**Who needs it and why**
- State grain reserves and public feed depots fill woven sacks and stack them by hand. They want a floor-standing, four-axis palletizing robot arm with its own sack gripper.
- They buy by framework tender: about 300 a year. Their own fitters must be able to replace worn cables on site without cutting them.

**The work**
- Sacks: 50 kg, 750 × 660 × about 135 mm.
- Payload at the tool face: 110 kg, gripper included. Reach: 2.4 m.
- 1,000 sacks an hour over a quarter-turn swing at 2.0 m radius; 40,000 h of life.
- Pallets (150 mm) stand on the floor, with sack centres 1.4 to 2.1 m from the swing axis. Stacks rise to 1.5 m, with sacks laid in any of four directions.
- Swing of at least 300°.

**Limits**
- Fixed parts within 1.3 × 1.3 m of floor; 1,600 kg in all, for the depots' trucks.
- The payload may see 45 m/s² in an emergency stop.
- No sack may drop if power or air fails.
- Indoors, in grain dust, outside explosion zones.
- ISO 10218-1. Joints must hold without power, yet be releasable by hand.

**Must fit**
- Roller table: 50 mm rollers, 660 mm long, at 76 mm pitch, carried only in the middle 100 mm of their length; 150 mm free below and beyond both ends.
- Tool face ISO 9409-1-125-6-M10.
- 400 V three-phase through a separate control cabinet; air at 5 to 6 bar by 12 mm hose.

**Cost and maker**
- Works cost below €40,000, without the cabinet.
- The maker is a general machine builder. Its machine tools have three axes, and the volume pays for no dies.

# The design

**What the load does to the joints**

Lifting is the first case. With the lower arm nearly level, I count 110 kg of payload and 150 kg of arm, wrist and links at the elbow, plus 100 kg of lower arm at half its length. That is 260 × 9.81 × 0.945 + 100 × 9.81 × 0.47 = 2.9 kNm at the shoulder. The emergency stop is the second: 110 × 45 = 4,950 N at the tool. The third is endurance, since 40,000 h at 1,000 sacks is 40 million cycles.

**Both arm motors stay on the frame**

A motor and gearbox at the elbow would be the simplest drive for the upper arm. The size needed weighs 84 kg and would add 84 × 9.81 × 0.945 = 0.78 kNm to the shoulder, besides swing inertia. Instead, two identical drives face each other on the shoulder axis. The left one turns the lower arm. The right one turns a 400 mm crank, and a rod parallel to the lower arm takes that motion to the tail of the upper arm. Using one drive twice also serves the cost.

The arms are 945 and 1,025 mm long. The controller keeps them 25° to 155° apart, because the crank rod loses its lever outside that. At 25° or 155° the peak torque puts 8,000 / (0.4 × sin 25°) = 47 kN on the rod. Its fluted shank of about 1,380 mm² bears 34 MPa.

Each shoulder motor gives 30 Nm × 192.75 × 0.8 = 4.6 kNm rated, so I need no balancing spring.

**A level flange without a fifth motor**

The sack must hang level. A motor at the wrist would have to hold the emergency stop: with the load's centre about 0.6 m below the pivot, 4,950 × 0.6 = 3.0 kNm. That is over four times the peak of the drive that turns the flange, so it would put another heavy motor and gearbox at the end of the arm. Two levelling rods do it passively. One runs from a post on the frame to a three-cornered link at the elbow, the other from the link to a horn on the wrist.

The horn's lever is 298 mm, but falls to about 100 mm across the rod at both ends of travel. The rod then carries about 30 kN. The link is therefore 32 mm thick and the horn plate 29 mm. Only the flange's own turn needs a motor: 1.5 kW through 57:1, for 225 Nm.

**The swing sets the pace**

At 2.0 m the payload has 440 kg m², and I allow 400 for the arm. With a sack the controller holds the swing to 130°/s, so that a dusty one doesn't slide in the gripper. Reaching that in 0.45 s takes 840 × 2.27 / 0.45 = 4.2 kNm, against a peak of 6.85. On the way back, without the sack, 145°/s takes 640 × 2.53 / 0.45 = 3.6 kNm. Two ramps of each in a 3.6 s cycle average 2.8 kNm rms, against the gearbox's 3.1. Two quarter turns take 2.2 s and two jaw strokes 0.7 s, which leaves 0.7 s for lifting that can't overlap.

The swing gearbox is hollow, for the cables. A steel pin 280 mm from the axis ends the travel. The drive's peak loads it with 24.5 kN, about 240 MPa in its 48 mm section.

**Holding a woven sack**

Suction leaks through woven cloth. Side clamps would need 50 × 55 / (2 × 0.3) = 4.6 kN a side in an emergency stop, which crushes a filled sack. So two jaws reach under it, each with eight 14 mm stainless fingers at the rollers' 76 mm pitch. In the 26 mm gaps they have 6 mm on each side. Sack, press and a 45 m/s² stop put about 240 N on each finger, 160 mm off its upright: roughly 145 MPa.

An 80 mm cylinder at 5 bar shuts each jaw with 2,510 N × 0.105 m = 264 Nm. Without air its end lock holds 362 Nm, but a full emergency stop across the sack may ask over 400. So a check valve on each cylinder traps the air, and the two hold 264 + 362 = 626 Nm. Above, two 40 mm cylinders press a rubber-faced plate down with 1,130 N. Their regulator is set to 4.5 bar, since at 5 it would have nothing in hand on a 5 bar supply. With assumed frictions of 0.6 on rubber and 0.3 on the fingers, that holds 1,160 N lengthwise, or 940 N when dusty. Check valves keep the press down if a hose fails.

The payload leaves 60 kg for the gripper, so plates, arms and brackets are aluminium.

**Why the pedestal is 800 mm high**

The opening fingers sweep to 0.70 m below the flange. For the top layer of a 1.5 m stack the flange must stand at about 2.07 m. At 2.1 m radius the arm lifts it only 1.52 m above its base. An 800 mm pedestal gives 2.32 m, and the first layer stays within reach. It is welded from 12 mm sides and a 25 mm top in S235. Its 48 mm pads are milled and tapped before welding, so the finished pedestal never goes on a machine.

**Iron castings for three-axis machines**

Base, frame, arms, crank, rods, link and wrist are sand-cast ductile iron. Welded arms would need many fitted plates around the forks and bearing seats; dies don't pay at 300 a year. Cores make the arms hollow: the lower arm has walls of about 13 mm at mid-length, which saves mass and houses the cables. All castings have draft and 3 mm of machining stock. Seats in line are bored from two sides and located from machined faces.

Link pins, rod shafts and stub shafts are 42CrMo4, turned and ground. Covers, the connector housing and hose brackets are laser-cut sheet, bent where needed. Motors, gearboxes, bearings, lip seals, cylinders and valves are bought.

**Cables that turn with the frame**

One harness hangs from the frame through the swing axis and lies as a 2.95 m coil in the base, where it winds like a clock spring. It thus takes the swing by bending rather than twisting. Above, it runs inside both arms. Every end is a plug or push-in fitting, clamps are hinged and grommets split, so it comes out whole once the power modules and earth cores are out of their frame on the base. The gripper has a lead and hose of its own.

Each motor has a spring-applied brake. In the frame, a push button for each axis releases its brake, together with an enabling button.

**Order of assembly**

The swing gearbox joins frame and base, which are bolted to the pedestal. The right shoulder gearbox and crank come next, then the lower arm, then the left gearbox and both shoulder motors. Upper arm, crank rod, wrist, link and levelling rods follow. The harness is fed in from the frame, and the gripper goes on before the covers close. Oil fillers and the wrist's grease nipples are reached from outside; the wrist gearbox drains through the middle of the tool face.

**Check against the brief**

The model that follows still lacks the thicker upper arm and lower levelling rod, a gentler bend at the coil's clamp, the end stops for the sack, the cover on the swing axis and any larger swing gearbox, and can't be released without them.

- Payload: to be tested. An estimated 58 to 60 kg of gripper and a 50 kg sack make 108 to 110 kg, so the first gripper must be weighed.
- Reach: met, 260 + 1,923 + 220 = 2,403 mm with the arms 155° apart.
- 1,000 sacks an hour: not shown. At 130°/s the swing motor turns at 3,330 rpm, where field weakening cuts its peak; its torque curve and the lifts in the 0.7 s left must be worked out, then tested.
- Life: missed by estimate. With the ramps above, at 1,000 sacks an hour, I expect only about 7,000 h of the swing gearbox, so it must be renewed several times. Will the buyer accept that? Otherwise the gearbox must be rated at 3.1 × (40 / 7)^0.3 = 5.2 kNm, and more for the thicker upper arm, in a larger base and frame. The other gearboxes, bearings, castings and jaws still have to be worked out for 40 million cycles.
- Stack and sack directions: met; 0.25 m to spare at 2.1 m radius, or 0.12 m where the jaws must open above sacks already laid alongside. The flange turns ±300°.
- Swing: met, 330° against 300°.
- Floor: met, 1.17 × 1.08 m of 1.3 × 1.3. Mass: met by estimate, 1,393 kg as drawn; whether the thicker upper arm and lower levelling rod and any larger swing gearbox, base and frame stay within the 207 kg left must still be checked.
- Emergency stop: missed by estimate, and to be tested once the upper arm and lower levelling rod are thicker. The upper arm comes to an estimated 300 MPa against a yield of 320, or 300 where its walls pass 30 mm. It must be thickened until it bears at most 300 / 1.5 = 200 MPa, and its added mass taken into the shoulder and swing sums. Gripper and sack together may have their centre 0.66 m below the pivot, which would put 33 kN on the levelling rods instead of 30. The lower rod runs 68 mm off the line of its eyes, so 3,270 / 0.113 = 29 kN bring it to about 270 MPa: it must be thickened too.
- Power or air failure: missed at the worst case. The jaws stay locked under the sack, and trapped air and lock together hold 626 Nm, where a full emergency stop across it may ask over 400 of a jaw. Above about 23 m/s², or 19 when dusty, the sack can slide lengthwise, and there are no end stops. An emergency stop may reach 45. The jaws need stops at both ends of the sack, which must clear the sacks already laid alongside. Their shape and the worst case must still be worked out, and the gripper must save their mass elsewhere.
- ISO 10218-1: to be assessed with the cabinet. Brakes (48 × 192.75 = 9.3 kNm at a shoulder, against 2.9) and hand release are provided, but the release buttons need the cabinet's 24 V. So a battery in the cabinet backs up the buttons' line alone, to free anyone caught by the arm in a power cut while the other brakes stay shut. The arm falls when a shoulder brake opens, so a yellow label above the buttons has it propped first.
- Dust: missed at the swing axis. The arm's joints are sealed, but dust can come down the open axis into the base and connector housing. A split cover round the harness must close the top. Its opening, where the harness bends beside the loop carrier, must still be worked out, and the cover then tested.
- Roller table: met at roller height. The jaws sweep 17 mm below the rollers and 124 mm beyond their ends, of 150 mm free, and stop 65 − 50 = 15 mm short of the carrier. Higher up they open to 260 mm beyond the ends, so the buyer must say what stands there. Electrical supply: met, with 400 V motors. Tool face: met; its rim is 160 mm across as in the standard, where 165 would stand 2.5 mm proud all round. Air: met; at 5 bar the press's regulator has 5 − 4.5 = 0.5 bar in hand. The press then holds a dusty sack up to 940 / 50 = 18.8 m/s². Braking out of a swing at 145°/s would ask 970 / 50 = 19.4. At 130°/s it asks at most 19.4 × 130 / 145 = 17.4, which costs 90 / 130 − 90 / 145 = 0.07 s. As the frictions are assumed, so little in hand proves nothing; they must be measured on dusty sacks and the speed set to suit. In an emergency stop the end stops must take the rest.
- Cable replacement: met by layout; to be tried on the first robot.
- Cost: not costed, which must be done against the €40,000 before release. The repeated shoulder drive, passive levelling and sand castings serve it.

Three weak spots remain. The swing pin has no buffer, so it bends in a crash and is renewed. ISO 10218-1 asks it to stop the full load at full speed and reach, at least ½ × (110 × 2.4² + 400) × 2.53² = 3.3 kJ. Whether it does must be worked out; otherwise it needs a damper. The base coil bends to an estimated 43 mm at its clamp, where moving 12 mm servo cables usually ask for about 90, so the clamp must be moved or turned until the coil bends no tighter than that. With the arms folded low the gripper can meet the pedestal, so the controller must keep it off.

design.py (build123d, millimetres) builds the pieces and their assembly, and ends with product, the parts list, where each made piece names the folder of its shop programs. Part 1 of 5:

FILE: design.py
"""Four-axis bag palletizer, 110 kg and 2.4 m, on a welded pedestal, with a finger gripper."""
import math
from collections import defaultdict, namedtuple
from contextlib import contextmanager
from functools import cache

from build123d import *


# Base, frame, wrist and gripper are drawn with x forward, y to the left and z up.
# Arms, crank, link and rods are drawn in side view: x forward, y up, z to the robot's right.
UP, DOWN, LEFT, RIGHT, FRONT, REAR = (0, 0, 1), (0, 0, -1), (0, 1, 0), (0, -1, 0), (1, 0, 0), (-1, 0, 0)
SIDES = (1, -1)
CORNERS = [(1, 1), (-1, 1), (-1, -1), (1, -1)]
Eye = namedtuple("Eye", "x y r")  # an arc of an outline, about this centre
Cut = namedtuple("Cut", "kind up points d depth raw pitch through", defaults=(0, 0, 0, False))  # a machined feature; raw is the hole before it
Step = namedtuple("Step", "d to pitch lead", defaults=(0, 0))  # a turned diameter that ends at z = to; lead: the length of a cone that takes a seal onto it
Turned = namedtuple("Turned", "start steps bores", defaults=((),))
# flanges: {heading: [(bend, flat), ...]}; holes: (heading, leg, along, across, d); spans: {heading: (from, to)} across a flange that isn't as wide as its edge; radius: inside the bends
Folded = namedtuple("Folded", "length width t flanges holes spans radius", defaults=({}, 0))
Bearing = namedtuple("Bearing", "name bore d width taper grams")
Damper = namedtuple("Damper", "name width seat screw abutment grams")  # seat: how high its screw bears; abutment: in degrees
Clamp = namedtuple("Clamp", "bore tapped axis height pitch", defaults=(False, 22, 42, 42))
Motor = namedtuple("Motor", "name side length cover pcd pilot screw shaft reach bearing socket plug kg seal")  # seal: bore, outside and width of the lip seal on its shaft
Reducer = namedtuple("Reducer", "name out body flange case plates gears bore crank_r crank_d sun pcd screw out_pcd out_screw out_angles kg seal")  # seal: on its carrier


def polar(r, angle, x=0, y=0):
    return x + r * math.cos(math.radians(angle)), y + r * math.sin(math.radians(angle))


def spaced(count, first=0):
    return [first + 360 * k / count for k in range(count)]


def sector(inner, outer, start, end, r):
    """A piece of a ring, with its corners rounded by r."""
    start, end = sorted((start, end))
    arc = lambda radius: (*polar(radius / math.cos(math.radians(end - start) / 2), (start + end) / 2), radius * (1 - 1.5 * r / (radius * math.tan(math.radians(end - start) / 2))))
    return [(*polar(inner, start), r), (*polar(outer, start), r), arc(outer), (*polar(outer, end), r), (*polar(inner, end), r), arc(inner)]


def ring(pcd, angles, z, plane=Plane.XY):
    return [tuple(plane.from_local_coords((*polar(pcd / 2, a), z))) for a in angles]


def clamp_threads(piece, at, along):
    across = Vector(UP).cross(Vector(along)).normalized() * CLAMPS[piece].pitch / 2
    return [tuple(Vector(at) + across * s) for s in SIDES]


# ---- Axes
SHOULDER_X, SHOULDER_Z = 260, 742.5
LOWER_L, UPPER_L, CRANK_L = 945, 1025, 400
FLANGE_X, FLANGE_Z = 220, -251.5
POST, HORN = (-265, 140), (230, 190)  # levelling pivots, from axis 2 or the elbow, and from the elbow or the wrist
AXIS_2, AXIS_3 = -12, -5
RANGE_1, RANGE_2, RANGE_3, RANGE_4 = (-165, 165), (-40, 85), (-20, 120), (-300, 300)

# ---- Shop sizes
STOCK, DRAFT, LEAD, EDGE = 3, 1.5, 0.8, 0.5  # machining stock, pattern draft, lead-in of bores, chamfer of turned edges
TIGHT, PRESS, SLIP = 0.02, 0.04, 0.04  # on the shaft: bearing seat m5, press fit, slip fit
BREAK = 0.4  # chamfer on the cut edges of plates that a hand meets
SEAL_RAMP = 0.4  # the rise of a lead-in for a seal, 22 degrees (ISO 6194)
N7 = 0.03  # seats of outer rings are bored this much under the bearing
PITCH = {3: 0.5, 4: 0.7, 5: 0.8, 6: 1, 8: 1.25, 10: 1.5, 12: 1.75, 16: 2, 24: 3}
CLEAR = {3: 3.4, 4: 4.5, 5: 5.5, 6: 6.6, 8: 9, 10: 11, 12: 13.5, 16: 17.5, 24: 26}
CAP_HEAD = {3: (5.5, 2.5), 4: (7, 3), 5: (8.5, 4), 6: (10, 5), 8: (13, 6), 10: (16, 8), 12: (18, 10), 16: (24, 14)}  # head, key

# ---- Bought drives and bearings, sizes
ELBOW_BEARING = Bearing("taper roller bearing 32010 X, 50x80x20", 50, 80, 20, 2.5, 370)
LINK_BEARING = Bearing("taper roller bearing 32008 X, 40x68x19", 40, 68, 19, 2.5, 270)
WRIST_BEARING = Bearing("taper roller bearing 32007 X, 35x62x18", 35, 62, 18, 2, 230)
DRIVE_BEARING = Bearing("spherical roller bearing 22208 E/C3, 40x80x23", 40, 80, 23, 0, 530)
ROD_BEARING = Bearing("spherical roller bearing 22206 E/C3, 30x62x20", 30, 62, 20, 0, 290)
EAR_BEARING = Bearing("full complement cylindrical roller bearing NCF 3012 V/C3, 60x95x26", 60, 95, 26, 0, 690)
RACE_CROWN = 2.5  # of a spherical roller bearing
LARGE_BALLS = Bearing("ball bearing 6207-2Z, 35x72x17", 35, 72, 17, 0, 290)
SMALL_BALLS = Bearing("ball bearing 6004-2Z, 20x42x12", 20, 42, 12, 0, 70)
SWING_MOTOR = Motor("AC servo motor 400 V 6.7 kW 32 Nm at 2000 rpm, 1.8 Nm/A, to 4000 rpm by field weakening, with shaft seal, resolver and 24 V brake", 176, 225, 35, 200, 130, 12, 28, 67, LARGE_BALLS, 70, 26, 27.5, (35, 47, 7))
ARM_MOTOR = Motor("AC servo motor 400 V 6.3 kW 30 Nm at 2000 rpm, 2.2 Nm/A, to 4000 rpm by field weakening, with shaft seal, resolver and 24 V brake 48 Nm", 176, 215, 35, 200, 130, 12, 28, 67, LARGE_BALLS, 195, 26, 26, (35, 47, 7))
WRIST_MOTOR = Motor("AC servo motor 400 V 1.5 kW 5 Nm with shaft seal, resolver and 24 V brake", 130, 125, 47, 145, 110, 8, 16, 26, SMALL_BALLS, 45, 20, 8, (20, 32, 7))
SWING_GEAR = Reducer("hollow cycloidal reducer 3100 Nm with centre gear, ratio 24", 340, 390, 470, (10, 68, 113, 124), (45, 92, 116), (118, 134), 118, 122, 30, 160, 435, 12, 290, 16, spaced(12, 15), (39, 36, 10.5, 1.5, 2.2), (340, 360, 10))
ARM_GEAR = Reducer("cycloidal reducer 4900 Nm, ratio 192.75", 260, 284, 325, (12, 77, 107, 117), (42, 84, 106), (108, 122), 36, 72, 30, 28, 305, 12, 224, 12, spaced(24), (11, 24, 6.5, 2.2, 1.2), (260, 274, 10))
WRIST_GEAR = Reducer("cycloidal reducer 410 Nm, ratio 57", 130, 160, 190, (8, 19, 44, 56), (24, 44, 56), (58, 66), 20, 38, 14, 16, 175, 8, 54, 10, spaced(6, 30), (3.3, 3.4, 0.8, 0.26, 0.2), (130, 144, 6))
CENTRE_RATIO, ARM_RATIO, WRIST_RATIO = 24, 192.75, 57
CASE_ANGLES = spaced(16, 11.25)
MODULE, CENTRE_TEETH, PINION_TEETH, BACKLASH, CENTRE_GEAR_Z = 2, 160, 25, 0.1, (140, 166)
CENTRE_TUBE_D, CENTRE_TUBE_L, CASE_LUG_Z = 130, 188, 38
CORD, GROOVE = 3, (2.5, 4)  # O-rings: cord; depth and width of the groove
KEYS, KEY_PLAY = {28: (8, 3), 16: (5, 2)}, 0.3  # DIN 6885, by shaft: width, and how far the key stands out; room over it
SHAFT_ENDS = {28: (10, 22, 100), 16: (5, 12.5, 30)}  # DIN 332 D, by shaft: thread and its depth; the screw that draws the pinion onto the shaft's end
PINION = Turned(-SWING_MOTOR.reach, [Step(MODULE * (PINION_TEETH + 2), -37), Step(43, -9)], [Step(SWING_MOTOR.shaft, -9)])
PINION_SCREW, PINION_SCREW_Z = (6, 6), -18  # axis 1: a set screw, a quarter turn from the key
PINION_CUTS = {"set screw thread": Cut("tap", LEFT, [(0, PINION.steps[1].d / 2, PINION_SCREW_Z)], PINION_SCREW[0], (PINION.steps[1].d - SWING_MOTOR.shaft) / 2, through=True)}
OIL_PLUG = (12, 1.5, 10)  # DIN 908: thread, pitch, length
# At zero of axes 1 and 4 a pointer faces a mark; at zero of axes 2 and 3 a gauge pin passes through the cheek into arm or crank.
NOTCH_D, GAUGE_D, GAUGE_AT = 4, 8, {2: (55, 198), 3: (-200, -88)}
TRUNK_CLAMP, CLAMP_W = Clamp(33, False, 25, 50, 52), 24  # cable clamps
CLAMPS = {"Trunk clamp": TRUNK_CLAMP, "Loop clamp": TRUNK_CLAMP._replace(tapped=True), "Branch clamp": Clamp(18), "Arm clamp": Clamp(22, True), "Wrist clamp": Clamp(20), "Horn clamp": Clamp(19, True)}
CLAMP_PITCH = CLAMPS["Arm clamp"].pitch

# ---- Pedestal
PEDESTAL_H = 800
PEDESTAL_W, PEDESTAL_TOP_T, PEDESTAL_SIDE_T, PEDESTAL_HOLE = 960, 25, 12, 400
TAP_RELIEF = 40  # room for the end of each bolt under its pad
PEDESTAL_BODY = 936
PAD_W, PAD_T, PAD_AT = 200, 48, 280
FOOT_W, FOOT_T, FOOT_AT, ANCHOR_D = 240, 20, 420, 26
ANCHORS = [(85, -60), (-60, 85)]
SIDE_H = PEDESTAL_H - PAD_T - PEDESTAL_TOP_T - FOOT_T
OPENING_TOP, OPENING_FOOT, OPENING_H = 140, 660, 615

# ---- Base
BOLTS = [(238, 305), (305, 238), (330, 330)]  # M24, in each foot
BOLT_SEAT_Z, SKIRT_Z, DRUM_Z, BASE_TOP, NECK_X, NECK_Z, LUG_Z = 48, 20, 180, 236, -385, 203, 262
CARRIER_Z = BASE_TOP - 4
DRUM = [(0, SKIRT_Z), (328, SKIRT_Z), (323, DRUM_Z, 8), (201, DRUM_Z, 12), (198, BASE_TOP + STOCK), (0, BASE_TOP + STOCK)]
DRUM_ROOM = [(0, -20), (310, -20), (312, SKIRT_Z), (307, 165, 12), (184, 165, 10), (181, 200, 8), (88, 200, 6), (86, 245), (0, 245)]
BASE_FOOT = [(172, 172), (380, 172, 12), (380, 360, 25), (172, 360, 12)]
FOOT_TOP, RIB_Y, RIB_TOP = 52, (174, 204), 318
NECK = [(NECK_X - 10, -165), (-250, -165), (-250, 165), (NECK_X - 10, 165)]
NECK_WINDOW = [(-115, 36, 20), (115, 36, 20), (115, 160, 20), (-115, 160, 20)]
STOP_LUG = [(-333, -60, 12), (-229, -42, 12), (-229, 42, 12), (-333, 60, 12)]
STOP_PAD, STOP_PAD_Z = [(232, -19, 6), (316, -25, 6), (316, 25, 6), (232, 19, 6)], 195
STOP_ANGLES = [s * a for s in SIDES for a in range(30, 136, 15)]
FRONT_POCKET, POCKET_FLOOR = [(208, -82, 30), (420, -82, 30), (420, 82, 30), (208, 82, 30)], 62
STOP_R, DRAIN_AT = 280, (207, 0, 216)
GAUGE_PAD, GAUGE_PAD_Z, JACK_AT = (-315, 134), 222, (288, 336)  # the pad takes the calibration tool of axis 1
SLEEVED = [(s * BOLTS[0][0], s * BOLTS[0][1]) for s in SIDES]
GUIDE_D, GUIDE_DEPTH = 35, 12
HOUSING_W, HOUSING_L, HOUSING_Z, SHEET = 270, 200, (25, NECK_Z), 2
GASKET_FREE, GASKET_T = 3, 2  # the foam is squeezed by a third
HOUSING_MID = sum(HOUSING_Z) / 2
HOUSING_SCREWS = [(NECK_X, s * 151, HOUSING_MID + t * 59) for s in SIDES for t in SIDES]
# The base is earthed on a faced boss that is left bare, housing and lid each on a stud in their zinc
EARTH_BOSS, EARTH_STUD, HOUSING_STUD, LID_STUD = 22, (6, 15), (-20, 85), (-470, 85)
EARTH_AT = (NECK_X - 20, -80, 184)
EARTH_LUG_T, EARTH_WASHER = 1, (6.4, 11, 0.7)  # ring lug M6 under a serrated lock washer DIN 6798 A
# The sockets seal on the panel; what comes down the bore of axis 1 leaves by the weep holes.
BOTTOM_D, BOTTOM_T, GLIDE_T, WEEP = 654, 3, 1, (240, 8)
BASE_CLAMP = ((-422, -10, HOUSING_Z[0] + SHEET), (*polar(1, -30), 0))  # on the floor of the connector housing
POINTER_X, POINTER_TOP, POINTER_SCREWS = -265, 342, [(-276, s * 13, LUG_Z) for s in SIDES]
POINTER = Folded(40, 48, 3, {0: [(90, POINTER_TOP - LUG_Z - 6)]}, [(0, 0, x - POINTER_X, y, CLEAR[6]) for x, y, _ in POINTER_SCREWS] + [(0, 1, POINTER_TOP - LUG_Z - 18, 0, (16, NOTCH_D + 1))])
LID, LID_SCREWS = [(-627, -140, 8), (-350, -140, 8), (-350, 140, 8), (-627, 140, 8)], [(x, s * 110) for x in (-366, -607) for s in SIDES]
BASE_CUTS = {
    "foot pads": Cut("face", DOWN, [(a * x, b * y, 0) for a, b in CORNERS for x, y in BOLTS], 88),
    "guide sleeve seats": Cut("seat", DOWN, [(x, y, 0) for x, y in SLEEVED], GUIDE_D, GUIDE_DEPTH + 1),
    "top of the boss": Cut("face", UP, [(0, 0, BASE_TOP)], 402, raw=165),
    "top of the stop lug": Cut("face", UP, [(-STOP_R, 0, LUG_Z)], 160),
    "gearbox pilot": Cut("seat", UP, [(0, 0, BASE_TOP)], SWING_GEAR.out, BASE_TOP - CARRIER_Z, 165),
    "O-ring seats": Cut("bore", UP, ring(2 * SWING_GEAR.crank_r, spaced(3), CARRIER_Z), 42, 2.4),
    "bolt seats": Cut("spot", UP, [(a * x, b * y, FOOT_TOP) for a, b in CORNERS for x, y in BOLTS], 46, FOOT_TOP - BOLT_SEAT_Z),
    "bolt holes": Cut("drill", UP, [(a * x, b * y, BOLT_SEAT_Z) for a, b in CORNERS for x, y in BOLTS], CLEAR[24], BOLT_SEAT_Z + 5),
    "gearbox screw holes": Cut("drill", UP, ring(SWING_GEAR.out_pcd, SWING_GEAR.out_angles, CARRIER_Z), CLEAR[16], 34),
    "gearbox screw seats": Cut("spot", DOWN, ring(SWING_GEAR.out_pcd, SWING_GEAR.out_angles, 200), 26, 2),
    "stop threads": Cut("tap", UP, ring(2 * STOP_R, STOP_ANGLES, STOP_PAD_Z), 12, 16),
    "lid threads": Cut("tap", UP, [(x, y, NECK_Z) for x, y in LID_SCREWS[:2]], 6, 14),
    "pointer threads": Cut("tap", UP, POINTER_SCREWS, 6, 14),
    "gauge pad threads": Cut("tap", UP, [(GAUGE_PAD[0] + s * 16, GAUGE_PAD[1], GAUGE_PAD_Z) for s in SIDES], 8, 16),
    "jacking threads": Cut("tap", UP, [(a * JACK_AT[0], b * JACK_AT[1], FOOT_TOP) for a, b in CORNERS], 16, FOOT_TOP - SKIRT_Z, through=True),
    "centre notches": Cut("notch", DOWN, ring(2 * DRUM[1][0], (-90, 0, 90), SKIRT_Z), 2 * NOTCH_D, 8),
    "housing threads": Cut("tap", REAR, HOUSING_SCREWS, 6, 14),
    "earth seat": Cut("face", UP, [EARTH_AT], EARTH_BOSS + 8),
    "earth thread": Cut("tap", UP, [EARTH_AT], 6, 14),
    "bottom threads": Cut("tap", DOWN, ring(640, [s * a for s in SIDES for a in (30, 82, 150)], SKIRT_Z), 6, 16),
    "drain riser": Cut("drill", UP, [(SWING_GEAR.crank_r, 0, CARRIER_Z - 2.4)], 8, 16),
    "plug thread": Cut("tap", FRONT, [DRAIN_AT], OIL_PLUG[0], 14, pitch=OIL_PLUG[1]),
    "drain": Cut("drill", FRONT, [DRAIN_AT], 8, DRAIN_AT[0] - SWING_GEAR.crank_r + 1),
}
GUIDE_SLEEVE = Turned(-GUIDE_DEPTH, [Step(GUIDE_D - SLIP, GUIDE_DEPTH)], [Step(CLEAR[24], GUIDE_DEPTH)])
POWER_SOCKET, POWER_WINDOW, INSERT, INSERT_EAR, EARTH_RAIL_X = (-48, -30), (36, 112), (34, 108), 4, 21  # heavy-duty size 24 B
POWER_SCREWS, INSERT_SCREWS = [(a * 16, b * 65) for a, b in CORNERS], [(0, s * 65) for s in SIDES]
PANEL_SOCKETS = [(8, -75), (8, -30), (8, 18)]  # measuring line, user line, air
SOCKET_THREAD, SOCKET_BACK, SOCKET_FRONT, SOCKET_DEPTH, SEAM = 16, 22, 16, 9, 0.2
AIR_THREAD, AIR_HALF, AIR_NUT, HOSE_D, HOSE_STOP = 22, 24, (27, 6), 12, 8  # push-in bulkhead union
PANEL_HOLES = [d + 0.5 for d in (SOCKET_THREAD, SOCKET_THREAD, AIR_THREAD)]
# Walls and floor meet, and bear on gaskets at the casting and under the lid. The two seams and four corner reliefs are welded shut; the beads are left off
HOUSING = Folded(HOUSING_Z[1] - HOUSING_Z[0] - 4 * SHEET, HOUSING_W - 4 * SHEET, SHEET,
                 {**{h: [(90, HOUSING_L - GASKET_T - 4 * SHEET), (-90, 26)] for h in (90, 270)}, 180: [(90, HOUSING_L - GASKET_T - 2 * SHEET)], 0: [(-90, 40)]},
                 [(h, 2, HOUSING_SCREWS[0][1] - HOUSING_W / 2 - SHEET, p[2] - HOUSING_MID, 7) for h in (90, 270) for p in HOUSING_SCREWS[:2]]
                 + [(0, 1, NECK_X - HOUSING_L - SHEET - x, y, 7) for x, y in LID_SCREWS[2:]]
                 + [(0, 0, *POWER_SOCKET, POWER_WINDOW)] + [(0, 0, *at, d) for at, d in zip(PANEL_SOCKETS, PANEL_HOLES)] + [(0, 0, *HOUSING_STUD, EARTH_STUD[0])]
                 + [(180, 1, x - NECK_X + HOUSING_L - 2 * SHEET, y, CLEAR[6]) for x, y, _ in clamp_threads("Trunk clamp", *BASE_CLAMP)]
                 + [(0, 0, POWER_SOCKET[0] + x, POWER_SOCKET[1] + y, CLEAR[4]) for x, y in POWER_SCREWS + INSERT_SCREWS],
                 {**{h: [z - HOUSING_MID for z in HOUSING_Z] for h in (90, 270)}, 180: [s * (SHEET + SEAM - HOUSING_W / 2) for s in SIDES]})

# ---- Frame
FRAME_Z = CARRIER_Z + SWING_GEAR.case[2]
FLOOR_Z, SEAL_Z, SADDLE_Z = 432, 404, 490
MOTOR_1_ANGLE, MOTOR_1_Z, MOTOR_1_PAD = 123.75, 437, 188
MOTOR_1 = Plane((*polar(MODULE * (CENTRE_TEETH + PINION_TEETH) / 2, MOTOR_1_ANGLE), MOTOR_1_Z), (*polar(1, MOTOR_1_ANGLE), 0), UP)
SWING_CASE = Plane((0, 0, CARRIER_Z), (*polar(1, CASE_ANGLES[0]), 0), UP)
CHEEKS = {s: Plane((SHOULDER_X, 0, SHOULDER_Z), (s, 0, 0), (0, -s, 0)) for s in SIDES}  # 1 right, -1 left; y up, z outward
OUTPUT_Y, CHEEK_IN, CHEEK_OUT, CHEEK_R, CHEEK_RECESS, MOTOR_Y = 101, 140, 222, 192, 345, 355
CASE_SEAT_Y, FLANGE_Y = OUTPUT_Y + ARM_GEAR.case[1], OUTPUT_Y + ARM_GEAR.case[2]
DECK_JOINT, CHEEK_JOINT = 366, 155  # where the cores meet each other and the mould, and the draft turns
DECK = [(0, FRAME_Z - STOCK), (234, FRAME_Z - STOCK), (241, DECK_JOINT), (239, 412, 10), (104, 420, 6), (100, FLOOR_Z + STOCK), (0, FLOOR_Z + STOCK)]
RIM_PLUG = Plane((*polar(252, 85), 360), z_dir=(*polar(1, 85), 0))
MOTOR_1_PLUG = ring(MOTOR_1_PAD - 1, [0], -29, MOTOR_1)[0]
GEAR_ROOM = [(0, FRAME_Z - STOCK), (191, FRAME_Z - STOCK), (191, 354), (172, 354), (170, 381), (174, 385), (222, 385), (226, 389), (226, 397), (222, 401), (170, SEAL_Z), (64, SEAL_Z), (64, FLOOR_Z + STOCK), (0, FLOOR_Z + STOCK)]
PIERS, PIER_Z = [sector(176, 233, s * 52, s * 92, 6) for s in SIDES], (383, SEAL_Z + 2)  # in the gear room's undercut, they carry the heels of the cheeks
FRAME_FLOOR = [(68, 390, 14), (380, 390, 14), (388, FLOOR_Z, 14), (68, FLOOR_Z, 14)]
NOSE, NOSE_HALF = [(200, FRAME_Z + 1, 15), (352, FRAME_Z + 1, 20), (384, 422, 15), (200, 422, 15)], 55
NOSE_POCKET, NOSE_POCKET_DEPTH = [(252, DECK_JOINT + 1, 7), (336, DECK_JOINT + 1, 7), (344, 388, 7), (252, 388, 7)], 10
SADDLE = [(118, -44, 10), (166, -44, 10), (166, 44, 10), (118, 44, 10)]
POST_AT, POST_Y, POST_BOSS = (SHOULDER_X + POST[0], SHOULDER_Z + POST[1]), 226, 92
FRAME_TOP = 958
LIFT_EYE, LIFT_HOLE = Eye(433, 856, 42), 42
CHEEK_WEB = [(72, 400, 8), (376, 400, 8), LIFT_EYE, (350, 912, 20), (330, FRAME_TOP, 10), (238, FRAME_TOP, 10), (205, 905, 20), (72, 760, 60)]
LEFT_WALL = [(76, 402, 12), (374, 402, 12), (438, 720, 12), (82, 720, 12)]
RIGHT_WALL = [(42, 402, 12), (368, 402, 12), (432, 720, 12), (250, 925, 30), Eye(*POST_AT, 60), (42, 650, 420)]
FRONT_POST, FRONT_PAD = [(338, 408, 14), (381, 408, 14), (446, 700, 14), (406, 700, 14)], [(420, 650, 4), (450, 650, 4), (450, 692, 4), (420, 692, 4)]
WALL_Y = {1: 200, -1: 192}
WEB_Y = (CHEEK_IN + 2, 168)
CHEEK_SLOT = [Eye(195, 476, 36), Eye(296, 476, 36)]
BOX = [(118, 412, 24), (416, 412, 24), (444, 588, 24), (362, 588, 24), (SHOULDER_X, 538, 190), (158, 588, 24), (118, 588, 24)]
BOX_Y, BOX_BACK, BOX_WALL = 294, 172, 15
COVER_SCREWS = [(126, 440), (126, 560), (SHOULDER_X, 420), (412.5, 440), (431.5, 560), (SHOULDER_X, 551.5)]
BOX_PORT, PORT_D, PORT_WALL = Plane((BOX[0][0] - 2, 245, 505), z_dir=REAR), 48, BOX_WALL + 4  # motor 1's cables leave here
BOX_INLET, INLET_D, INLET_WALL = Plane((SHOULDER_X, WEB_Y[0], 480), z_dir=RIGHT), 56, BOX_BACK - WEB_Y[0]  # the harness enters by a grommet in the back wall
FRAME_CLAMPS = {"Trunk clamp": ((142, 0, SADDLE_Z), FRONT), "Branch clamp": ((SHOULDER_X, -112, FLOOR_Z), RIGHT)}
# End stops. Each damper is a curved block on a steel shoe, which bears on an abutment of the cheek; its screw carries none of the blow.
# Axis 2: 290 cm3 take 1200 J at 40% squeeze; full speed and gravity bring 950. The arm's weight presses them at 4.5 MPa, the drive's peak at 13.
# Axis 3: 145 cm3 take 600 J; full speed brings 420, and gravity works against it at both ends.
STOP_RING, DAMPER_ARC, SHOE_ARC, DAMPER_R = (148, 200), 26, 8, 166
DAMPERS = {1: Damper("Crank damper", 36, 25, 40, 16, 490), -1: Damper("Arm damper", 72, 50, 65, 21, 980)}
LUG_Y, LOWER_LUGS, CRANK_LUG = 137, [(22, 38), (100, 116)], (-98, -82)  # angles in side view
# Where each damper's face stands, a degree past the end of its axis, and the way that it is squeezed
DAMPER_FACES = {s: [(first - travel[1] - 1, -1), (last - travel[0] + 1, 1)] for s, first, last, travel in ((1, *CRANK_LUG, RANGE_3), (-1, LOWER_LUGS[0][0], LOWER_LUGS[1][1], RANGE_2))}
DAMPER_SCREW = DAMPER_ARC + SHOE_ARC / 2
PIN_D, PIN_DEPTH = ROD_BEARING.bore, 32
PIN_GROOVE, LOCK_SCREW = (27, 8.5), (8, 30)  # each pressed link pin is locked by a set screw in a groove halfway down its seat
SLEEVE_D, SLEEVE_PCD, SLEEVE_RIM, SWING_PILOT_DEPTH, STOP_SEAT = 178, 164, 6, 13, (48, 62)
SLEEVE_ANGLES = (64, 215, 340, 354)  # the last two screws also hold the loop carrier
FRAME_CUTS = {
    "gearbox face": Cut("face", DOWN, [(0, 0, FRAME_Z)], 474, raw=376),
    "gearbox pilot": Cut("seat", DOWN, [(0, 0, FRAME_Z)], SWING_GEAR.body, SWING_PILOT_DEPTH, 384),
    "pilot floor": Cut("face", DOWN, [(0, 0, FRAME_Z + SWING_PILOT_DEPTH)], 370, raw=342),
    "oil seal seat": Cut("seat", DOWN, [(0, 0, SEAL_Z)], 160, 13, 126),
    "stop pin seat": Cut("seat", DOWN, [(STOP_R, 0, FRAME_Z + 1)], *STOP_SEAT),
    "zero notch": Cut("notch", DOWN, [(-DECK[1][0] - 2, 0, FRAME_Z)], NOTCH_D, 10),
    "sleeve face": Cut("bore", UP, [(0, 0, MOTOR_1_Z + STOCK)], SLEEVE_D + 1, MOTOR_1_Z + STOCK - FLOOR_Z, 126),
    "sleeve bore": Cut("seat", UP, [(0, 0, FLOOR_Z)], 136, 16, 126),
    "motor face": Cut("face", UP, [tuple(MOTOR_1.origin)], 256),
    "motor pilot": Cut("seat", UP, [tuple(MOTOR_1.origin)], SWING_MOTOR.pilot, 10),
    "pinion pocket": Cut("bore", UP, ring(0, [0], -10, MOTOR_1), 62, 61),
    **{f"{name} {what}": cut for s, name in ((1, "right"), (-1, "left")) for out in [tuple(CHEEKS[s].z_dir)] for what, cut in {
        "flange recess": Cut("bore", out, ring(0, [0], CHEEK_OUT, CHEEKS[s]), CHEEK_RECESS, CHEEK_OUT - CASE_SEAT_Y, 336),
        "gearbox face": Cut("face", out, ring(0, [0], CASE_SEAT_Y, CHEEKS[s]), 306, raw=278),
        "gearbox seat": Cut("seat", out, ring(0, [0], CASE_SEAT_Y, CHEEKS[s]), ARM_GEAR.body, CASE_SEAT_Y - CHEEK_IN + 1, 276),
        "gearbox threads": Cut("tap", out, ring(ARM_GEAR.pcd, CASE_ANGLES, CASE_SEAT_Y, CHEEKS[s]), 12, 26),
        "damper threads": Cut("tap", out, ring(2 * DAMPER_R, [a + way * DAMPER_SCREW for a, way in DAMPER_FACES[s]], s * CASE_SEAT_Y, CHEEKS[1]), 8, CASE_SEAT_Y - CHEEK_IN, through=True)}.items()},
    "post face": Cut("face", RIGHT, [(POST_AT[0], -POST_Y, POST_AT[1])], 96),
    "post pin seat": Cut("seat", RIGHT, [(POST_AT[0], -POST_Y, POST_AT[1])], PIN_D, PIN_DEPTH + 2),
    "set screw thread": Cut("tap", REAR, [(POST_AT[0] - POST_BOSS / 2, PIN_DEPTH / 2 - POST_Y, POST_AT[1])], LOCK_SCREW[0], (POST_BOSS - PIN_D) / 2, through=True),
    "swing gearbox threads": Cut("tap", DOWN, ring(SWING_GEAR.pcd, CASE_ANGLES, SWING_GEAR.case[2], SWING_CASE), 12, 29),
    "motor threads": Cut("tap", UP, ring(SWING_MOTOR.pcd, spaced(4, 45), 0, MOTOR_1), 12, 22),
    "sleeve threads": Cut("tap", UP, ring(SLEEVE_PCD, SLEEVE_ANGLES, FLOOR_Z), 5, 9.5),
    "stop pin screw hole": Cut("drill", UP, [(STOP_R, 0, FLOOR_Z)], CLEAR[12], 26),
    "stop pin screw seat": Cut("spot", UP, [(STOP_R, 0, FLOOR_Z)], 20, 12),
    "clamp threads": Cut("tap", UP, [p for piece, seat in FRAME_CLAMPS.items() for p in clamp_threads(piece, *seat)], 6, 16),
    "cover threads": Cut("tap", LEFT, [(x, BOX_Y, z) for x, z in COVER_SCREWS], 6, 16),
    "plug thread": Cut("tap", tuple(MOTOR_1.x_dir), [MOTOR_1_PLUG], OIL_PLUG[0], 14, pitch=OIL_PLUG[1]),
    "oil way": Cut("drill", tuple(MOTOR_1.x_dir), [MOTOR_1_PLUG], 8, 66),
    "rim plug thread": Cut("tap", tuple(RIM_PLUG.z_dir), [tuple(RIM_PLUG.origin)], OIL_PLUG[0], 14, pitch=OIL_PLUG[1]),
    "rim oil way": Cut("drill", tuple(RIM_PLUG.z_dir), [tuple(RIM_PLUG.origin)], 8, 83),
    "left gauge hole": Cut("ream", LEFT, [(SHOULDER_X + GAUGE_AT[2][0], WEB_Y[1], SHOULDER_Z + GAUGE_AT[2][1])], GAUGE_D, WEB_Y[1] - CHEEK_IN),
    "right gauge hole": Cut("ream", RIGHT, [(SHOULDER_X + GAUGE_AT[3][0], -WALL_Y[1], SHOULDER_Z + GAUGE_AT[3][1])], GAUGE_D, WALL_Y[1] - CHEEK_JOINT + 2),
}
# The pin keeps its full section into the frame. It bears the drive's peak; in a crash at full speed it bends and is renewed.
STOP_PIN = Turned(-126, [Step(40, -74), Step(43, -54), Step(STOP_SEAT[0] - SLIP, STOP_SEAT[1])])
STOP_PIN_CUTS = {"thread": Cut("tap", UP, [(0, 0, STOP_SEAT[1])], 12, 22)}
CABLE_SLEEVE = Turned(-55, [Step(114, -10), Step(135.8, 0), Step(SLEEVE_D, SLEEVE_RIM)], [Step(104, SLEEVE_RIM)])
CABLE_SLEEVE_CUTS = {"screw holes": Cut("drill", UP, ring(SLEEVE_PCD, SLEEVE_ANGLES, SLEEVE_RIM), CLEAR[5], SLEEVE_RIM + 1)}
# The loop carrier hangs from the frame through axis 1 and turns the inner end of the harness's coil, which lies in the base. It is drawn with x up and z to the front
LOOP_T, LOOP_L = 6, 226
LOOP_AT = Vector(24, -18, FLOOR_Z + SLEEVE_RIM - LOOP_T - LOOP_L / 2)
LOOP_CARRIER = Folded(LOOP_L, 36, LOOP_T, {0: [(90, 56)], 180: [(45, 80), (-45, 74)]}, [])
LOOP_CLAMP = (38, -6)  # along and across its last leg; at either end of axis 1 the clamp faces the base's window, and is opened or shut from there
COIL_HUB = Turned(0, [Step(160, 85)], [Step(120, 85)])  # keeps the coil round the axis, on 80 mm radius at least
COIL_HUB_CUTS = {"threads": Cut("tap", DOWN, ring(140, spaced(3), 0), 6, 14)}
COVER_T = 2
GROMMET_AT, GROMMET = (266, 480), (76, 36)
GROMMET_BORES = {"inlet": 26, "port": 16, "cover": 16}
BOARD, BOARD_T, BOARD_HOLES, STANDOFF_L = (76, 92), 1.6, (66, 82), 10
MEASURING_AT, RELEASE_AT = (180, 484), (352, 484)
BUTTONS = [*((22, y) for y in (-27, -9, 9, 27)), (-16, 39)]  # on the brake release board: axes 1 to 4, and the enabling button
GUARD, GUARD_T, GUARD_WELL = [(6, -48, 6), (38, -48, 6), (38, 54, 6), (-31, 54, 6), (-31, 26, 6), (6, 14, 6)], 6, 16  # the caps lie 3 below its face
GUARD_CUTS = {"threads": Cut("tap", UP, [(x, y, 0) for x, y in ((14, -40), (14, 44))], 4, GUARD_T, through=True)}
LABEL, LABEL_AT = (50, 28, 0.5), (392, 560)  # above the buttons: the arm must be propped before a shoulder brake is released

# ---- Motor flange: z = 0 lies on the gearbox
FLANGE_L, FLANGE_RIM, FLANGE_CONE = MOTOR_Y - FLANGE_Y, 22, 78
FLANGE_BELL = [(0, -STOCK), (171, -STOCK), (170, FLANGE_RIM, 3), (141, FLANGE_RIM, 4), (135, FLANGE_CONE, 8), (0, FLANGE_CONE)]
FLANGE_ROOM = [(0, -STOCK - 1), (135, -STOCK - 1), (134, 17, 2), (125, 18, 4), (121, 64, 10), (64, 64, 10), (61, FLANGE_L + STOCK + 1), (0, FLANGE_L + STOCK + 1)]
FLANGE_CUTS = {
    "gearbox face": Cut("face", DOWN, [(0, 0, 0)], 346, raw=266),
    "gearbox pilot": Cut("seat", DOWN, [(0, 0, 0)], ARM_GEAR.body, 11, 266),
    "motor face": Cut("face", UP, [(0, 0, FLANGE_L)], 250, raw=120),
    "motor pilot": Cut("seat", UP, [(0, 0, FLANGE_L)], ARM_MOTOR.pilot, 10, 120),
    "screw holes": Cut("drill", DOWN, ring(ARM_GEAR.pcd, CASE_ANGLES, 0), CLEAR[12], FLANGE_RIM + 1),
    "screw seats": Cut("spot", UP, ring(ARM_GEAR.pcd, CASE_ANGLES, FLANGE_RIM + 2), 20, 7),
    "motor threads": Cut("tap", UP, ring(ARM_MOTOR.pcd, spaced(4, 45), FLANGE_L), 12, 22),
    "plug seats": Cut("spot", UP, ring(222, (90, 270), FLANGE_CONE), 24, 1),
    "plug threads": Cut("tap", UP, ring(222, (90, 270), FLANGE_CONE - 1), OIL_PLUG[0], 16, pitch=OIL_PLUG[1], through=True),
}

# ---- Lower arm. Rows: height, rear, front, left, right, corner radius
LOWER_ROWS = [(-40, -66, 67, -100, 63, 12), (15, -76, 104, -100, 63, 12), (75, -68, 139, -100, 63, 12), (135, -58, 143, -100, 64, 12), (190, -51, 143, -99, 82, 13),
              (250, -42, 143, -98, 96, 14), (350, -36, 143, -97, 97, 15), (466, -34, 138, -98, 98, 16), (560, -35, 130, -102, 102, 16), (640, -38, 120, -110, 110, 15),
              (754, -53, 100, -121, 121, 13), (846, -64, 83, -122, 122, 12), (945, -67, 67, -122, 122, 12)]
LOWER_ROOM = [(80, -28, 108, -64, 12, 14), (135, -34, 125, -80, 46, 12), (190, -38, 130, -86, 67, 10), (250, -29, 130, -85, 82, 10), (350, -23, 130, -84, 84, 10),
              (466, -21, 125, -85, 85, 10), (560, -22, 111, -89, 89, 10), (640, -25, 87, -92, 92, 12), (754, -39, 48, -80, 80, 16), (830, -48, 20, -66, 66, 18)]
LOWER_WINDOW = [(4, 432, 30), (90, 432, 30), (76, 662, 30), (-4, 662, 30)]
SCOOP = [(-130, 770, 32), (42, 812, 0), (152, 494, 32), (230, 494, 32), (230, 1060, 32), (-130, 1060, 32)]
DISC_R, DISC_Y, EAR_R, EAR_Y = 145, (68, OUTPUT_Y + 4), 80, (16, 65)
CROTCH_Y, DISC_JOINT = 95, 76
EAR_SEAT, EAR_SEALS, CRANK_HUB = 29, {"inner": (70, 85, 8), "outer": (80, EAR_BEARING.d, 8)}, 66.5  # the ear bearing runs in grease between two seals
FORK_IN, FORK_OUT, ELBOW_R, ELBOW_BOSS = 91, 125, 70, 140
ELBOW_SEAT, SEAL_FACE = 104, 90.5  # the inner faces of the elbow's bearings and of their seals
ELBOW_COLLAR = 70
COLLAR_SEAL = (ELBOW_COLLAR, 85, 8)  # pressed in from inside the fork, before the upper arm comes
REAR_LUGS = [[(-54, 296, 6), (-20, 286), (-20, 392), (-54, 380, 6)], [(-56, 486, 8), (-20, 462), (-20, 548), (-56, 524, 8)], [(-69, 728, 8), (-30, 708), (-40, 776)]]
SIGN_PAD, GAUGE_BOSS = [(72, 226, 4), (124, 226, 4), (124, 254, 4), (72, 254, 4)], [(40, 156, 6), (96, 156, 6), (96, 213, 6), (40, 213, 6)]
BUFFER_AT, BUFFER = (-54, 338), (70, 44, 18)
LOWER_CLAMPS, LOWER_PAD, LOWER_BOSSES = [(30, 270), (10, 695)], -58, (-101, -121)  # cable clamps, inside
ARM_SCREWS, CRANK_SCREWS = list(range(150, 346, 15)), list(range(-135, 121, 15))
ARM_SCREW_SEAT = 81


def either(*features):
    """The same cuts from the right and from the left: (name, kind, x, y, z, d, ...)."""
    return {f"{side} {name}": Cut(kind, (0, 0, s), [(x, y, s * z)], *rest) for s, side in ((1, "right"), (-1, "left")) for name, kind, x, y, z, *rest in features}


def output_cuts(s, angles):
    return {"disc face": Cut("face", (0, 0, s), [(0, 0, s * DISC_Y[1])], 2 * DISC_R, raw=ARM_GEAR.out - 12),
            "gearbox pilot": Cut("seat", (0, 0, s), [(0, 0, s * DISC_Y[1])], ARM_GEAR.out, DISC_Y[1] - OUTPUT_Y, 176),
            "screw holes": Cut("drill", (0, 0, s), ring(ARM_GEAR.out_pcd, angles, s * OUTPUT_Y), CLEAR[12], OUTPUT_Y - DISC_Y[0]),
            "screw seats": Cut("spot", (0, 0, -s), ring(ARM_GEAR.out_pcd, angles, s * DISC_Y[0]), 20, ARM_SCREW_SEAT - DISC_Y[0])}


LOWER_CUTS = {
    **output_cuts(-1, ARM_SCREWS),
    "ear face": Cut("face", UP, [(0, 0, EAR_Y[1])], 2 * EAR_R + 2, raw=78),
    "ear bearing seat": Cut("seat", UP, [(0, 0, EAR_Y[1])], EAR_BEARING.d - N7, EAR_Y[1] - EAR_SEAT, 76),
    "ear seal seat": Cut("seat", UP, [(0, 0, EAR_SEAT)], EAR_SEALS["inner"][1], EAR_SEAT - EAR_Y[0] + 2, 76),
    **either(("elbow face", "face", 0, LOWER_L, ELBOW_BOSS, 126, 0, 60),
             ("elbow bearing seat", "seat", 0, LOWER_L, ELBOW_BOSS, ELBOW_BEARING.d - N7, ELBOW_BOSS - ELBOW_SEAT, 60),
             ("elbow bore", "bore", 0, LOWER_L, ELBOW_SEAT, ELBOW_COLLAR + 2, ELBOW_SEAT - SEAL_FACE + STOCK + 1, 60),
             ("seal face", "back", 0, LOWER_L, SEAL_FACE, ELBOW_COLLAR + 34, 6, ELBOW_COLLAR),
             ("seal recess", "back", 0, LOWER_L, SEAL_FACE + COLLAR_SEAL[2], *COLLAR_SEAL[1:], ELBOW_COLLAR),
             ("seal lead-in", "back chamfer", 0, LOWER_L, SEAL_FACE, COLLAR_SEAL[1], LEAD)),
    "gauge hole": Cut("ream", DOWN, [(*GAUGE_AT[2], -DISC_Y[1])], GAUGE_D, 10),
    "clamp screw holes": Cut("drill", DOWN, [(x + s * CLAMP_PITCH / 2, y, z) for (x, y), z in zip(LOWER_CLAMPS, LOWER_BOSSES) for s in SIDES], CLEAR[6], 64),
    "buffer threads": Cut("tap", REAR, [(BUFFER_AT[0], BUFFER_AT[1] + s * 22, 0) for s in SIDES], 6, 14),
}
BLOCK_DEPTH, BLOCK_PCD = 12, 36
# The disc's screws clamp the bearing's inner ring and the seal ring against the crank.
BLOCK_DISC = Turned(EAR_Y[0] - 6, [Step(84, EAR_Y[0] - 2), Step(EAR_SEALS["inner"][0], EAR_SEAT), Step(EAR_BEARING.bore + TIGHT, EAR_Y[1]), Step(58 - SLIP, CRANK_HUB + BLOCK_DEPTH - 0.5)])
EAR_RING = Turned(EAR_SEAT + EAR_BEARING.width, [Step(68, EAR_SEAT + EAR_BEARING.width + 1.5), Step(EAR_SEALS["outer"][0], CRANK_HUB)], [Step(EAR_BEARING.bore + 0.1, CRANK_HUB)])
BLOCK_CUTS = {"screw holes": Cut("drill", DOWN, ring(BLOCK_PCD, spaced(4), BLOCK_DISC.start), CLEAR[8], 69), "screw seats": Cut("spot", DOWN, ring(BLOCK_PCD, spaced(4), BLOCK_DISC.start), 15, 18),
              "grease plug thread": Cut("tap", DOWN, [(0, 0, BLOCK_DISC.start)], OIL_PLUG[0], 16, pitch=OIL_PLUG[1]),
              "grease way": Cut("drill", (*polar(1, 45), 0), ring(EAR_SEALS["inner"][0], [45], EAR_SEAT - 3), 3, 31)}

# ---- Crank and drive rod
ROD_FORK_IN, ROD_FORK_CAST, ROD_FORK_OUT, ROD_FORK_BOSS = 24, 28, 47, 49
# The neck is 95 x 58 where it leaves the disc, and bears the drive's peak with the arms 155 degrees apart at 150 MPa.
CRANK_OUT, CRANK_RIB = OUTPUT_Y - 3, 40
CRANK_HOLLOW, CRANK_FLOOR = [Eye(-240, -44, 24), Eye(-188, -56, 19)], 36  # the bend is cored out from the right
CRANK_SIDE = [Eye(-CRANK_L, 0, 55), (-92, -126, 12), (-92, -22, 12), (-190, -10, 150)]
CRANK_PLAN = [(-470, -ROD_FORK_OUT), (-245, -ROD_FORK_OUT, 30), (-165, CRANK_RIB, 50), (-125, CRANK_RIB, 30), (-80, DISC_Y[0] + 4), (-80, CRANK_OUT + 10), (-263, CRANK_OUT + 10),
              (-335, ROD_FORK_OUT, 30), (-470, ROD_FORK_OUT)]
ROD_PILOT = 36  # the rod shafts stop with this step on the left thrust face
CRANK_SLOT, TAIL_SLOT = -266, -312


def fork_cuts(tip):
    return {**either(("fork face", "face", -CRANK_L, 0, ROD_FORK_BOSS, 72)),
            **{f"{side} rod shaft seat": Cut("seat", (0, 0, s), [(-CRANK_L, 0, s * ROD_FORK_BOSS)], d, ROD_FORK_BOSS - ROD_FORK_IN + STOCK + 1)
               for s, side, d in ((1, "right", DRIVE_BEARING.bore), (-1, "left", ROD_PILOT))},
            "thrust faces": Cut("back", UP, [(-CRANK_L, 0, ROD_FORK_IN)], 62, 2 * ROD_FORK_IN),
            "set screw thread": Cut("tap", REAR, [(-CRANK_L - tip, 0, -37)], 8, tip - ROD_PILOT / 2, through=True)}


CRANK_CUTS = {**output_cuts(1, CRANK_SCREWS), **fork_cuts(CRANK_SIDE[0].r - 3),
              "gauge hole": Cut("ream", UP, [(*GAUGE_AT[3], CRANK_OUT)], GAUGE_D, 10),
              "hub face": Cut("face", DOWN, [(0, 0, CRANK_HUB)], 90),
              "block disc seat": Cut("seat", DOWN, [(0, 0, CRANK_HUB)], 58, BLOCK_DEPTH),
              "block disc threads": Cut("tap", DOWN, ring(BLOCK_PCD, spaced(4), CRANK_HUB + BLOCK_DEPTH), 8, 20, through=True)}
Rod = namedtuple("Rod", "length eye width bearing shank flute thick web")
DRIVE_ROD = Rod(LOWER_L, 60, 40, DRIVE_BEARING, [(25, -50), (85, -29, 80), (860, -29, 80), (920, -50), (920, 50), (860, 29, 80), (85, 29, 80), (25, 50)],
                [Eye(92, 0, 17), Eye(853, 0, 17)], 36, 14)
LOWER_ROD = Rod(LOWER_L, 47, 36, ROD_BEARING, [(22, -24), (205, 46, 400), (745, 46, 400), (923, -24), (936, 32), (760, 90, 400), (190, 90, 400), (9, 32)],
                [(66, 9, 8), (201, 57, 400), (749, 57, 400), (880, 9, 8), (888, 35, 8), (756, 79, 400), (194, 79, 400), (58, 35, 8)], 28, 10)
UPPER_ROD = Rod(UPPER_L, 47, 36, ROD_BEARING, [(20, -36), (105, -22, 200), (920, -22, 200), (1005, -36), (1005, 36), (920, 22, 200), (105, 22, 200), (20, 36)],
                [Eye(72, 0, 12), Eye(953, 0, 12)], 28, 10)
EYE_SHOULDER = 3  # each bearing is pressed against a shoulder this high and wide


def rod_cuts(rod):
    eyes = lambda z: [(x, 0, z) for x in (0, rod.length)]
    half, race, cored = rod.width / 2, rod.bearing.width / 2, rod.bearing.d - 2 * (EYE_SHOULDER + STOCK + 1)
    return {"right faces": Cut("face", UP, eyes(half), 2 * rod.eye + 2, raw=cored), "left faces": Cut("face", DOWN, eyes(-half), 2 * rod.eye + 2, raw=cored),
            "seal seats": Cut("seat", DOWN, eyes(-half), rod.bearing.d - N7, half - race - EYE_SHOULDER, cored), "bearing seats": Cut("seat", UP, eyes(half), rod.bearing.d - N7, half + race, cored),
            "shoulder bores": Cut("bore", UP, eyes(-race), rod.bearing.d - 2 * EYE_SHOULDER, EYE_SHOULDER + 1, cored)}


ROD_SHAFT = Turned(-ROD_FORK_BOSS, [Step(ROD_PILOT + 0.03, -ROD_FORK_IN), Step(DRIVE_BEARING.bore + 0.03, ROD_FORK_BOSS)])
ROD_SHAFT_CUTS = either(("puller thread", "tap", 0, 0, ROD_FORK_BOSS, 12, 20))
FORK_PLAY = 0.1  # on each side of the rod's stack
THRUST_WASHER = Turned(DRIVE_BEARING.width / 2, [Step(50, ROD_FORK_IN - FORK_PLAY)], [Step(40.2, ROD_FORK_IN - FORK_PLAY)])

DRIVE_SEAL = Turned(DRIVE_BEARING.width / 2 + EYE_SHOULDER, [Step(DRIVE_BEARING.d + 0.08, DRIVE_ROD.width / 2), Step(92, DRIVE_ROD.width / 2 + 2.5)], [Step(50.2, DRIVE_ROD.width / 2 + 2.5)])
EYE_MID = 22  # from the face that carries a link pin to the middle of the rod's eye
RACE = (EYE_MID - ROD_BEARING.width / 2, EYE_MID + ROD_BEARING.width / 2)
LINK_PIN = Turned(-PIN_DEPTH, [Step(PIN_D + PRESS, -(PIN_DEPTH + PIN_GROOVE[1]) / 2), Step(PIN_GROOVE[0], -(PIN_DEPTH - PIN_GROOVE[1]) / 2), Step(PIN_D + PRESS, 0),
                               Step(38, RACE[0]), Step(PIN_D + TIGHT, RACE[1] - 0.5)])
LINK_PIN_CUTS = {"thread": Cut("tap", UP, [(0, 0, RACE[1] - 0.5)], 10, 22)}
WASHER_TOP = 49
LOCKING_WASHER = Turned(RACE[1], [Step(38, 43), Step(88, WASHER_TOP)])
LOCKING_WASHER_CUTS = {"screw hole": Cut("sink", UP, [(0, 0, WASHER_TOP)], CLEAR[10], 18, 22.4)}
SEALING_RING = Turned(ROD_BEARING.width / 2 + EYE_SHOULDER, [Step(ROD_BEARING.d + 0.08, UPPER_ROD.width / 2), Step(76, UPPER_ROD.width / 2 + 2)], [Step(38.2, UPPER_ROD.width / 2 + 2)])

# ---- Upper arm. Rows: station, bottom, top, half width, upper and lower bevel
UPPER_ROWS = [(-315, 6, 62, 43, 8, 8), (-250, 6, 66, 46, 9, 8), (-200, 6, 90, 54, 16, 9), (-150, 6, 134, 62, 26, 10), (-100, 6, 176, 68, 30, 11), (-50, 6, 200, 72, 31, 12),
              (0, 6, 207, 74, 32, 13), (100, 9, 203, 75, 32, 16), (200, 23, 192, 73, 31, 18), (300, 25, 178, 70, 29, 18), (540, 0, 141, 61, 24, 17),
              (770, -24, 101, 54, 19, 15), (930, -40, 69, 51, 15, 13), (1025, -45, 47, 50, 12, 12)]
UPPER_WALL = 9
TIP_WALL, TIP_FLOOR, TIP_TAPER = 32, 18, (720, 950)  # the side walls, and floor and roof, thicken between these stations and run out into solid ears
UPPER_WINDOWS = [[Eye(28, 108, 25), Eye(172, 104, 25)], [Eye(584, 62, 27), Eye(668, 53, 27)], [Eye(838, 27, 23), Eye(922, 16, 23)]]
TOP_WINDOW = [(728, -27, 20), (858, -27, 20), (858, 27, 20), (728, 27, 20)]
HUB_R, HUB_IN, HUB_OUT, TIP_R, TIP_IN, TIP_OUT = 58, 30, 82, 50, 28, 66
ELBOW_THREAD, ELBOW_PILOT, WRIST_THREAD, WRIST_PILOT = (36, 2), (42, 17), (24, 1.5), (28, 14)  # of the stub shafts
HUB_WEB, HUB_WEB_Z = [Eye(0, 0, HUB_R + 3), (150, 30, 10), (150, 50, 10), (-105, 50, 10), (-105, 18, 10)], 78
HUB_GAP = [(-170, -125, 30), (215, -125, 30), (215, 110, 30), (-105, 110, 30), (-20, 25, 25)]
HUB_BRIDGE = [(-130, 0, 5), (0, 0, 10), (0, 58, 20), (-70, 58, 30)]  # joins the hub's two ears behind the harness
# The levelling rod pulls off centre and bends the tip's ears sideways, so the gap narrows and ends round at their roots. Half of it from above
TIP_GAP = [(955, 19, 18), (984, 19, 30), (1006, TIP_IN, 20), (1120, TIP_IN, 0)]
TAIL = [Eye(-CRANK_L, 0, 60), (-335, -22, 30), (-298, 4, 8), (-298, 65, 8)]
TAIL_FLUTE = [Eye(-268, 33, 14), Eye(-215, 33, 14)]
UPPER_CLAMPS, UPPER_PAD, UPPER_BOSSES = [(305, 98), (772, 38)], -30, (-73, -58)  # cable clamps, inside
SPARE_BOSSES, PLATE_PAD = [(-42, 100), (-92, 100)], [(45, 146, 5), (105, 146, 5), (105, 168, 5), (45, 168, 5)]
TOOLING_HOLES = [(254, 121), (251, 81), (726, 66), (723, 26)]
UPPER_CUTS = {
    **either(("hub face", "face", 0, 0, HUB_OUT, 2 * HUB_R), ("elbow shaft seat", "seat", 0, 0, HUB_OUT, *ELBOW_PILOT),
             ("elbow thread", "tap", 0, 0, HUB_OUT - ELBOW_PILOT[1], ELBOW_THREAD[0], HUB_OUT - ELBOW_PILOT[1] - HUB_IN, 0, ELBOW_THREAD[1], True),
             ("tip face", "face", UPPER_L, 0, TIP_OUT, 2 * TIP_R + 2), ("wrist shaft seat", "seat", UPPER_L, 0, TIP_OUT, *WRIST_PILOT),
             ("wrist thread", "tap", UPPER_L, 0, TIP_OUT - WRIST_PILOT[1], WRIST_THREAD[0], TIP_OUT - WRIST_PILOT[1] - TIP_IN, 0, WRIST_THREAD[1], True)),
    **fork_cuts(TAIL[0].r),
    "cross holes": Cut("drill", UP, [(x, y, 76) for x, y in TOOLING_HOLES], 18, 152),
    "clamp screw holes": Cut("drill", DOWN, [(x, y + s * CLAMP_PITCH / 2, z) for (x, y), z in zip(UPPER_CLAMPS, UPPER_BOSSES) for s in SIDES], CLEAR[6], 45),
    "equipment threads": Cut("tap", DOWN, [(x, y, -78) for x, y in SPARE_BOSSES], 8, 26, through=True),
}

# ---- Elbow, link and wrist pivots, insides
ELBOW_NUT_Z, LINK_SEATS, WRIST_SEAT = 134, (185, 205), 80
# Each stub shaft is drawn against the arm by a collar, which also carries its seal.
# Right elbow: 1200 Nm give 200 kN, which keep the collar shut to 2350 Nm of bending. Wrist: 320 Nm, 80 kN, 640 Nm. The iron bears under 180 MPa.
ELBOW_STUB = [Step(ELBOW_THREAD[0], 61, ELBOW_THREAD[1]), Step(ELBOW_THREAD[0] - 3, 66), Step(ELBOW_PILOT[0] - SLIP, HUB_OUT), Step(ELBOW_COLLAR, ELBOW_SEAT - 4, lead=5), Step(56, ELBOW_SEAT - 1),
              Step(ELBOW_BEARING.bore + TIGHT, ELBOW_NUT_Z - 4), Step(47.6, ELBOW_NUT_Z), Step(50, 147, 1.5)]
LEFT_ELBOW_SHAFT = Turned(HUB_IN + 2, [*ELBOW_STUB, Step(44, 160)])
SHAFT_FLATS = (27, 12)
LINK_NUT_Z = LINK_SEATS[1] + LINK_BEARING.width
RIGHT_ELBOW_SHAFT = Turned(HUB_IN + 2, [*ELBOW_STUB, Step(LINK_BEARING.bore + TIGHT, LINK_NUT_Z - 4), Step(37.6, LINK_NUT_Z), Step(40, 235, 1.5)])
WRIST_NUT_Z = WRIST_SEAT + WRIST_BEARING.width
WRIST_SEAL = (45, 55, 7)
WRIST_SHAFT = Turned(TIP_IN + 2, [Step(WRIST_THREAD[0], 49, WRIST_THREAD[1]), Step(WRIST_THREAD[0] - 2.4, 53), Step(WRIST_PILOT[0] - SLIP, TIP_OUT), Step(WRIST_SEAL[0], WRIST_SEAT - 1.5),
                                  Step(WRIST_BEARING.bore + TIGHT, WRIST_NUT_Z - 3), Step(WRIST_BEARING.bore - 2.4, WRIST_NUT_Z), Step(WRIST_BEARING.bore, 108, 1.5)])
ELBOW_KEY, WRIST_KEY = (22, 16), (17, 12)  # hexagon sockets: across flats, depth
ELBOW_RING = Turned(ELBOW_SEAT + ELBOW_BEARING.width, [Step(62, ELBOW_NUT_Z)], [Step(50.1, ELBOW_NUT_Z)])
LINK_RING = Turned(147, [Step(52, LINK_SEATS[0] - LINK_BEARING.width)], [Step(40.1, LINK_SEATS[0] - LINK_BEARING.width)])
LINK_Z, LINK_HUB_Z, LINK_HUB_R, LINK_EYE_R, LINK_T = (186, POST_Y), (156, 246), 63, 46, 32  # the rods pull on opposite faces and bend the link's legs sideways
LINK_SIDE = [Eye(0, 0, 36), Eye(*HORN, 28), Eye(*POST, 28)]
LINK_WINDOW = [(0, 14, 50), (178, 166, 16), (-205, 128, 16)]
LINK_FLUTES = [[Eye(-200, 151, 8), Eye(165, 188, 8)], [Eye(-205, 96, 8), Eye(-76, 27, 8)], [Eye(70, 43, 8), Eye(188, 143, 8)]]
